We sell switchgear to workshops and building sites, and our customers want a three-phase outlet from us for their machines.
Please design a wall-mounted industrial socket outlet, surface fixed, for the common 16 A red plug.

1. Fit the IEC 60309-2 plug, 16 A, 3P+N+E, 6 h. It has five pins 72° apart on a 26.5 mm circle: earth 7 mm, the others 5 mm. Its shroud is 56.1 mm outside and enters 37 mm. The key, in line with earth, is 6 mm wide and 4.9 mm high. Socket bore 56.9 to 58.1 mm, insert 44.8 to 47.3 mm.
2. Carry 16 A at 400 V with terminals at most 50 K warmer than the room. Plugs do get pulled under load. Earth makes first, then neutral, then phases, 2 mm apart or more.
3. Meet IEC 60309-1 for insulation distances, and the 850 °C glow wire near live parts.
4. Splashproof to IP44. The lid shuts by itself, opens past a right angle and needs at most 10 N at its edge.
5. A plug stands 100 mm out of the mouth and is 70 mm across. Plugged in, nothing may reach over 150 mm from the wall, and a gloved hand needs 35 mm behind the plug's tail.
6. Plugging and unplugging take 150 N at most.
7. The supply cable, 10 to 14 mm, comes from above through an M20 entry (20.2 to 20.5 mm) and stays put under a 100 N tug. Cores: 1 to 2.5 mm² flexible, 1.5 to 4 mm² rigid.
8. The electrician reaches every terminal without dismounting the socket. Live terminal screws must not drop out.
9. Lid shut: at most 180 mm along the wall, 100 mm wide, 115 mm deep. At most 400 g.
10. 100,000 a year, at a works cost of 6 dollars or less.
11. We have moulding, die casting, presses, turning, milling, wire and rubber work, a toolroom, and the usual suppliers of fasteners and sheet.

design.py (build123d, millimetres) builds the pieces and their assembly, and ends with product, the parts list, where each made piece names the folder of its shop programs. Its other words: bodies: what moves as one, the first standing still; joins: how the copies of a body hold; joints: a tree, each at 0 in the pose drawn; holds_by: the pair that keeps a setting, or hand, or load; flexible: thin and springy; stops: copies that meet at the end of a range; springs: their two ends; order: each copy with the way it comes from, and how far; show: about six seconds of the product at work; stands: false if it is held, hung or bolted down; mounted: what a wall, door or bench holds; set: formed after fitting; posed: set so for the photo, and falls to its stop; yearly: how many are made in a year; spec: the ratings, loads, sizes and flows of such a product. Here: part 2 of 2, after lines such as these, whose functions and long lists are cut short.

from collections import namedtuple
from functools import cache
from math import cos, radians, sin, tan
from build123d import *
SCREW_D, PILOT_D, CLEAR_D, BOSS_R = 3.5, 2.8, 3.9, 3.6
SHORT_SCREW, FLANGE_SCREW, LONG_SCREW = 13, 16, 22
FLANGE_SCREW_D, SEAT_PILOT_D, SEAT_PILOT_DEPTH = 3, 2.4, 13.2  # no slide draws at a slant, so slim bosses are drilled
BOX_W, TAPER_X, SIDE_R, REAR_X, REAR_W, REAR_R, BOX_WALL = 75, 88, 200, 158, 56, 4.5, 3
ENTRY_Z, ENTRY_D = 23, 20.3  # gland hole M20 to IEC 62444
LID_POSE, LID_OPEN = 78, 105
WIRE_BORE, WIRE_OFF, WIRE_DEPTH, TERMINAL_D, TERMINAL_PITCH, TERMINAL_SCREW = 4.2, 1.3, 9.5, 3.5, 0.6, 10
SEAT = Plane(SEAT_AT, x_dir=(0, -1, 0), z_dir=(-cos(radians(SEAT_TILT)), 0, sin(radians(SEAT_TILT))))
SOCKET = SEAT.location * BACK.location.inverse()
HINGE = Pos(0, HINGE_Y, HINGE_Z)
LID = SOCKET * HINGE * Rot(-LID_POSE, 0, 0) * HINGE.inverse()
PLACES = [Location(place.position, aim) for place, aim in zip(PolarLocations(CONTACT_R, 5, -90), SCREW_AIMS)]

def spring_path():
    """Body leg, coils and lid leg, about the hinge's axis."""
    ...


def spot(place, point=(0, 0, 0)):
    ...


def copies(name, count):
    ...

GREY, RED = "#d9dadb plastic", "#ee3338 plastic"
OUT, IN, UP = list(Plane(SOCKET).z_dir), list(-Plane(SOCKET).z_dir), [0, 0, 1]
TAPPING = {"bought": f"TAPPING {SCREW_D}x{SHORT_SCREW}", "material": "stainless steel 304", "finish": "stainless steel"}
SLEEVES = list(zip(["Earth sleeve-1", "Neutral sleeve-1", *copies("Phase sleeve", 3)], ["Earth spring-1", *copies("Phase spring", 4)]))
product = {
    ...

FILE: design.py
    "pieces": {
        "Base": {"folder": "base", "material": "PC-ABS V0", "finish": GREY},
        "Cover": {"folder": "cover", "material": "PC-ABS V0", "finish": GREY},
        "Socket body": {"folder": "socket_body", "material": "PA6 V0", "finish": GREY},
        "Lid": {"folder": "lid", "material": "PA6 V0", "finish": RED},
        "Front carrier": {"folder": "front_carrier", "material": "PA6-GF30 V0", "finish": GREY},
        "Rear carrier": {"folder": "rear_carrier", "material": "PA6-GF30 V0", "finish": GREY},
        "Hinge pin": {"folder": "hinge_pin", "material": "PA6-GF30 V0", "finish": GREY, "set": True},
        "Spring arbor": {"folder": "spring_arbor", "material": "acetal (POM)", "finish": GREY},
        "Cable clamp": {"folder": "cable_clamp", "material": "PA6-GF30 V0", "finish": GREY},
        # The three seals are soft closed-cell EPDM sponge, 14 to 35 kPa at 25%; the lid's at most 20, or its skirt may not land
        "Flange gasket": {"folder": "flange_gasket", "material": "foam", "finish": "black rubber"},
        "Cover seal": {"folder": "cover_seal", "material": "foam", "finish": "black rubber"},
        "Lid seal": {"folder": "lid_seal", "material": "foam", "finish": "grey rubber"},  # self-adhesive
        "Lid spring": {"folder": "lid_spring", "material": "stainless spring steel 301", "finish": "stainless steel"},
        "Phase sleeve": {"folder": "phase_sleeve", "material": "brass CW617N", "finish": "nickel"},
        "Neutral sleeve": {"folder": "neutral_sleeve", "material": "brass CW617N", "finish": "nickel"},
        "Earth sleeve": {"folder": "earth_sleeve", "material": "brass CW617N", "finish": "nickel"},
        "Phase spring": {"folder": "phase_spring", "material": "stainless spring steel 301", "finish": "stainless steel", "flexible": True},
        "Earth spring": {"folder": "earth_spring", "material": "stainless spring steel 301", "finish": "stainless steel", "flexible": True},
        "Flange screw": {**TAPPING, "bought": f"TAPPING {FLANGE_SCREW_D}x{FLANGE_SCREW}"},
        "Cover screw": TAPPING,
        "Carrier screw": TAPPING,
        "Clamp screw": {**TAPPING, "bought": f"TAPPING {SCREW_D}x{LONG_SCREW}"},
        "Terminal screw": {"bought": f"cheese head screw M{TERMINAL_D} x {TERMINAL_SCREW}, flat point", "material": "cold-heading steel C10C", "finish": "zinc steel",
                           "threads": [{"male": True, "d": TERMINAL_D, "pitch": TERMINAL_PITCH, "from": [0, 0, 0], "to": [0, 0, -TERMINAL_SCREW]}]},
        "Grommet": {"bought": "membrane cable grommet M20", "material": "rubber EPDM", "finish": "grey rubber", "grams": 2},
    },
    "bodies": {"housing": ["Base-1"], "lid": ["Lid-1", "Lid seal-1"]},  # the sleeves float and the arbor may turn in the housing
    "joins": [["Hinge pin-1", "Socket body-1", "stake"], ["Lid seal-1", "Lid-1", "glue"],
              ["Grommet-1", "Base-1", "snap"], *[[ring, contact, "snap"] for contact, ring in SLEEVES],
              *[[name, "Rear carrier-1", "snap"] for name in copies("Terminal screw", 5)[1:]]],
    "joints": [{"name": "lid", "type": "hinge", "on": "housing", "moves": "lid", "at": spot(SOCKET * HINGE), "axis": [0, 1, 0],
                "range": [-LID_POSE, LID_OPEN - LID_POSE], "holds_by": "hand", "posed": True}],  # a hand or the plug holds it open; its spring shuts it
    "stops": [{"joint": "lid", "at": -LID_POSE, "between": ["Lid-1", "Socket body-1"]},
              {"joint": "lid", "at": LID_OPEN - LID_POSE, "between": ["Lid-1", "Socket body-1"]}],
    "springs": [{"copy": "Lid spring-1", "from": ["housing", spot(SOCKET * HINGE, spring_path() @ 0)], "to": ["lid", spot(SOCKET * HINGE, spring_path() @ 1)]}],
    "order": [
        *[{"group": f"pole {n}", "steps": [{"put": [contact]}, {"put": [ring], "from": OUT, "travel": 10}]} for n, (contact, ring) in enumerate(SLEEVES)],
        {"group": "hood", "steps": [{"put": ["Cover-1"]}, {"put": ["Cover seal-1"], "from": [0, 0, -1], "travel": 75}]},
        {"group": "flap", "steps": [{"put": ["Lid-1"]}, {"put": ["Lid seal-1"], "from": list(-Plane(LID).z_dir), "travel": 20}]},
        {"group": "coil", "steps": [{"put": ["Lid spring-1"]}, {"put": ["Spring arbor-1"], "from": [0, -1, 0], "travel": 30}]},
        {"group": "socket", "steps": [
            {"put": ["Socket body-1"]},
            {"put": ["Front carrier-1"], "from": OUT, "travel": 50},
            *[{"put": [f"@pole {n}"], "from": IN, "travel": 35} for n in range(5)],
            {"put": ["Rear carrier-1"], "from": IN, "travel": 55},
            {"put": ["Carrier screw-1"], "from": IN, "travel": 65},
            *[{"put": [name], "from": list(Plane(SOCKET * place).x_dir), "travel": 45} for name, place in zip(copies("Terminal screw", 5), PLACES)],
            {"put": ["@coil"], "from": list(Plane(SOCKET).y_dir), "travel": 25},
            {"put": ["@flap"], "from": list(Plane(LID).z_dir), "travel": 30},  # a fixture holds the spring wound up until the pin is in
            {"put": ["Hinge pin-1"], "from": [0, -1, 0], "travel": 40},
            {"put": ["Flange gasket-1"], "from": IN, "travel": 60}]},
        {"put": ["Base-1"]},
        {"put": ["@socket"], "from": OUT, "travel": 70},
        {"put": copies("Flange screw", 4), "from": list(SEAT.z_dir), "travel": 20},
        {"put": ["Grommet-1"], "from": [1, 0, 0], "travel": 15},
        {"put": ["Cable clamp-1"], "from": UP, "travel": 30},
        {"put": copies("Clamp screw", 2), "from": UP, "travel": 30},  # right down as sold; the installer sets the bar on a cable of 9 to 16
        {"put": ["@hood"], "from": UP, "travel": 75},
        {"put": copies("Cover screw", 2), "from": UP, "travel": 45},
    ],
    "show": [{"move": {"lid": -LID_POSE}, "seconds": 1.2}, {"move": {"lid": LID_OPEN - LID_POSE}, "seconds": 2.2},
             {"move": {"lid": -LID_POSE}, "seconds": 0.8}, {"move": {"lid": 0}, "seconds": 1.8}],
    "stands": False,
    "mounted": ["Base-1"],  # on the installer's four wall screws, cable end up
    "spec": {"volts": 400, "amps": 16, "hz": 50, "ka": 10, "watts_lost": 1, "ip": 44, "grams": 347,  # 10 kA only behind the supply's fuse
             "mates": [["Socket body-1", "CEE 16 5 socket", spot(SOCKET), OUT], ["Base-1", "gland hole M20", [REAR_X, 0, ENTRY_Z], [1, 0, 0]]]},
}
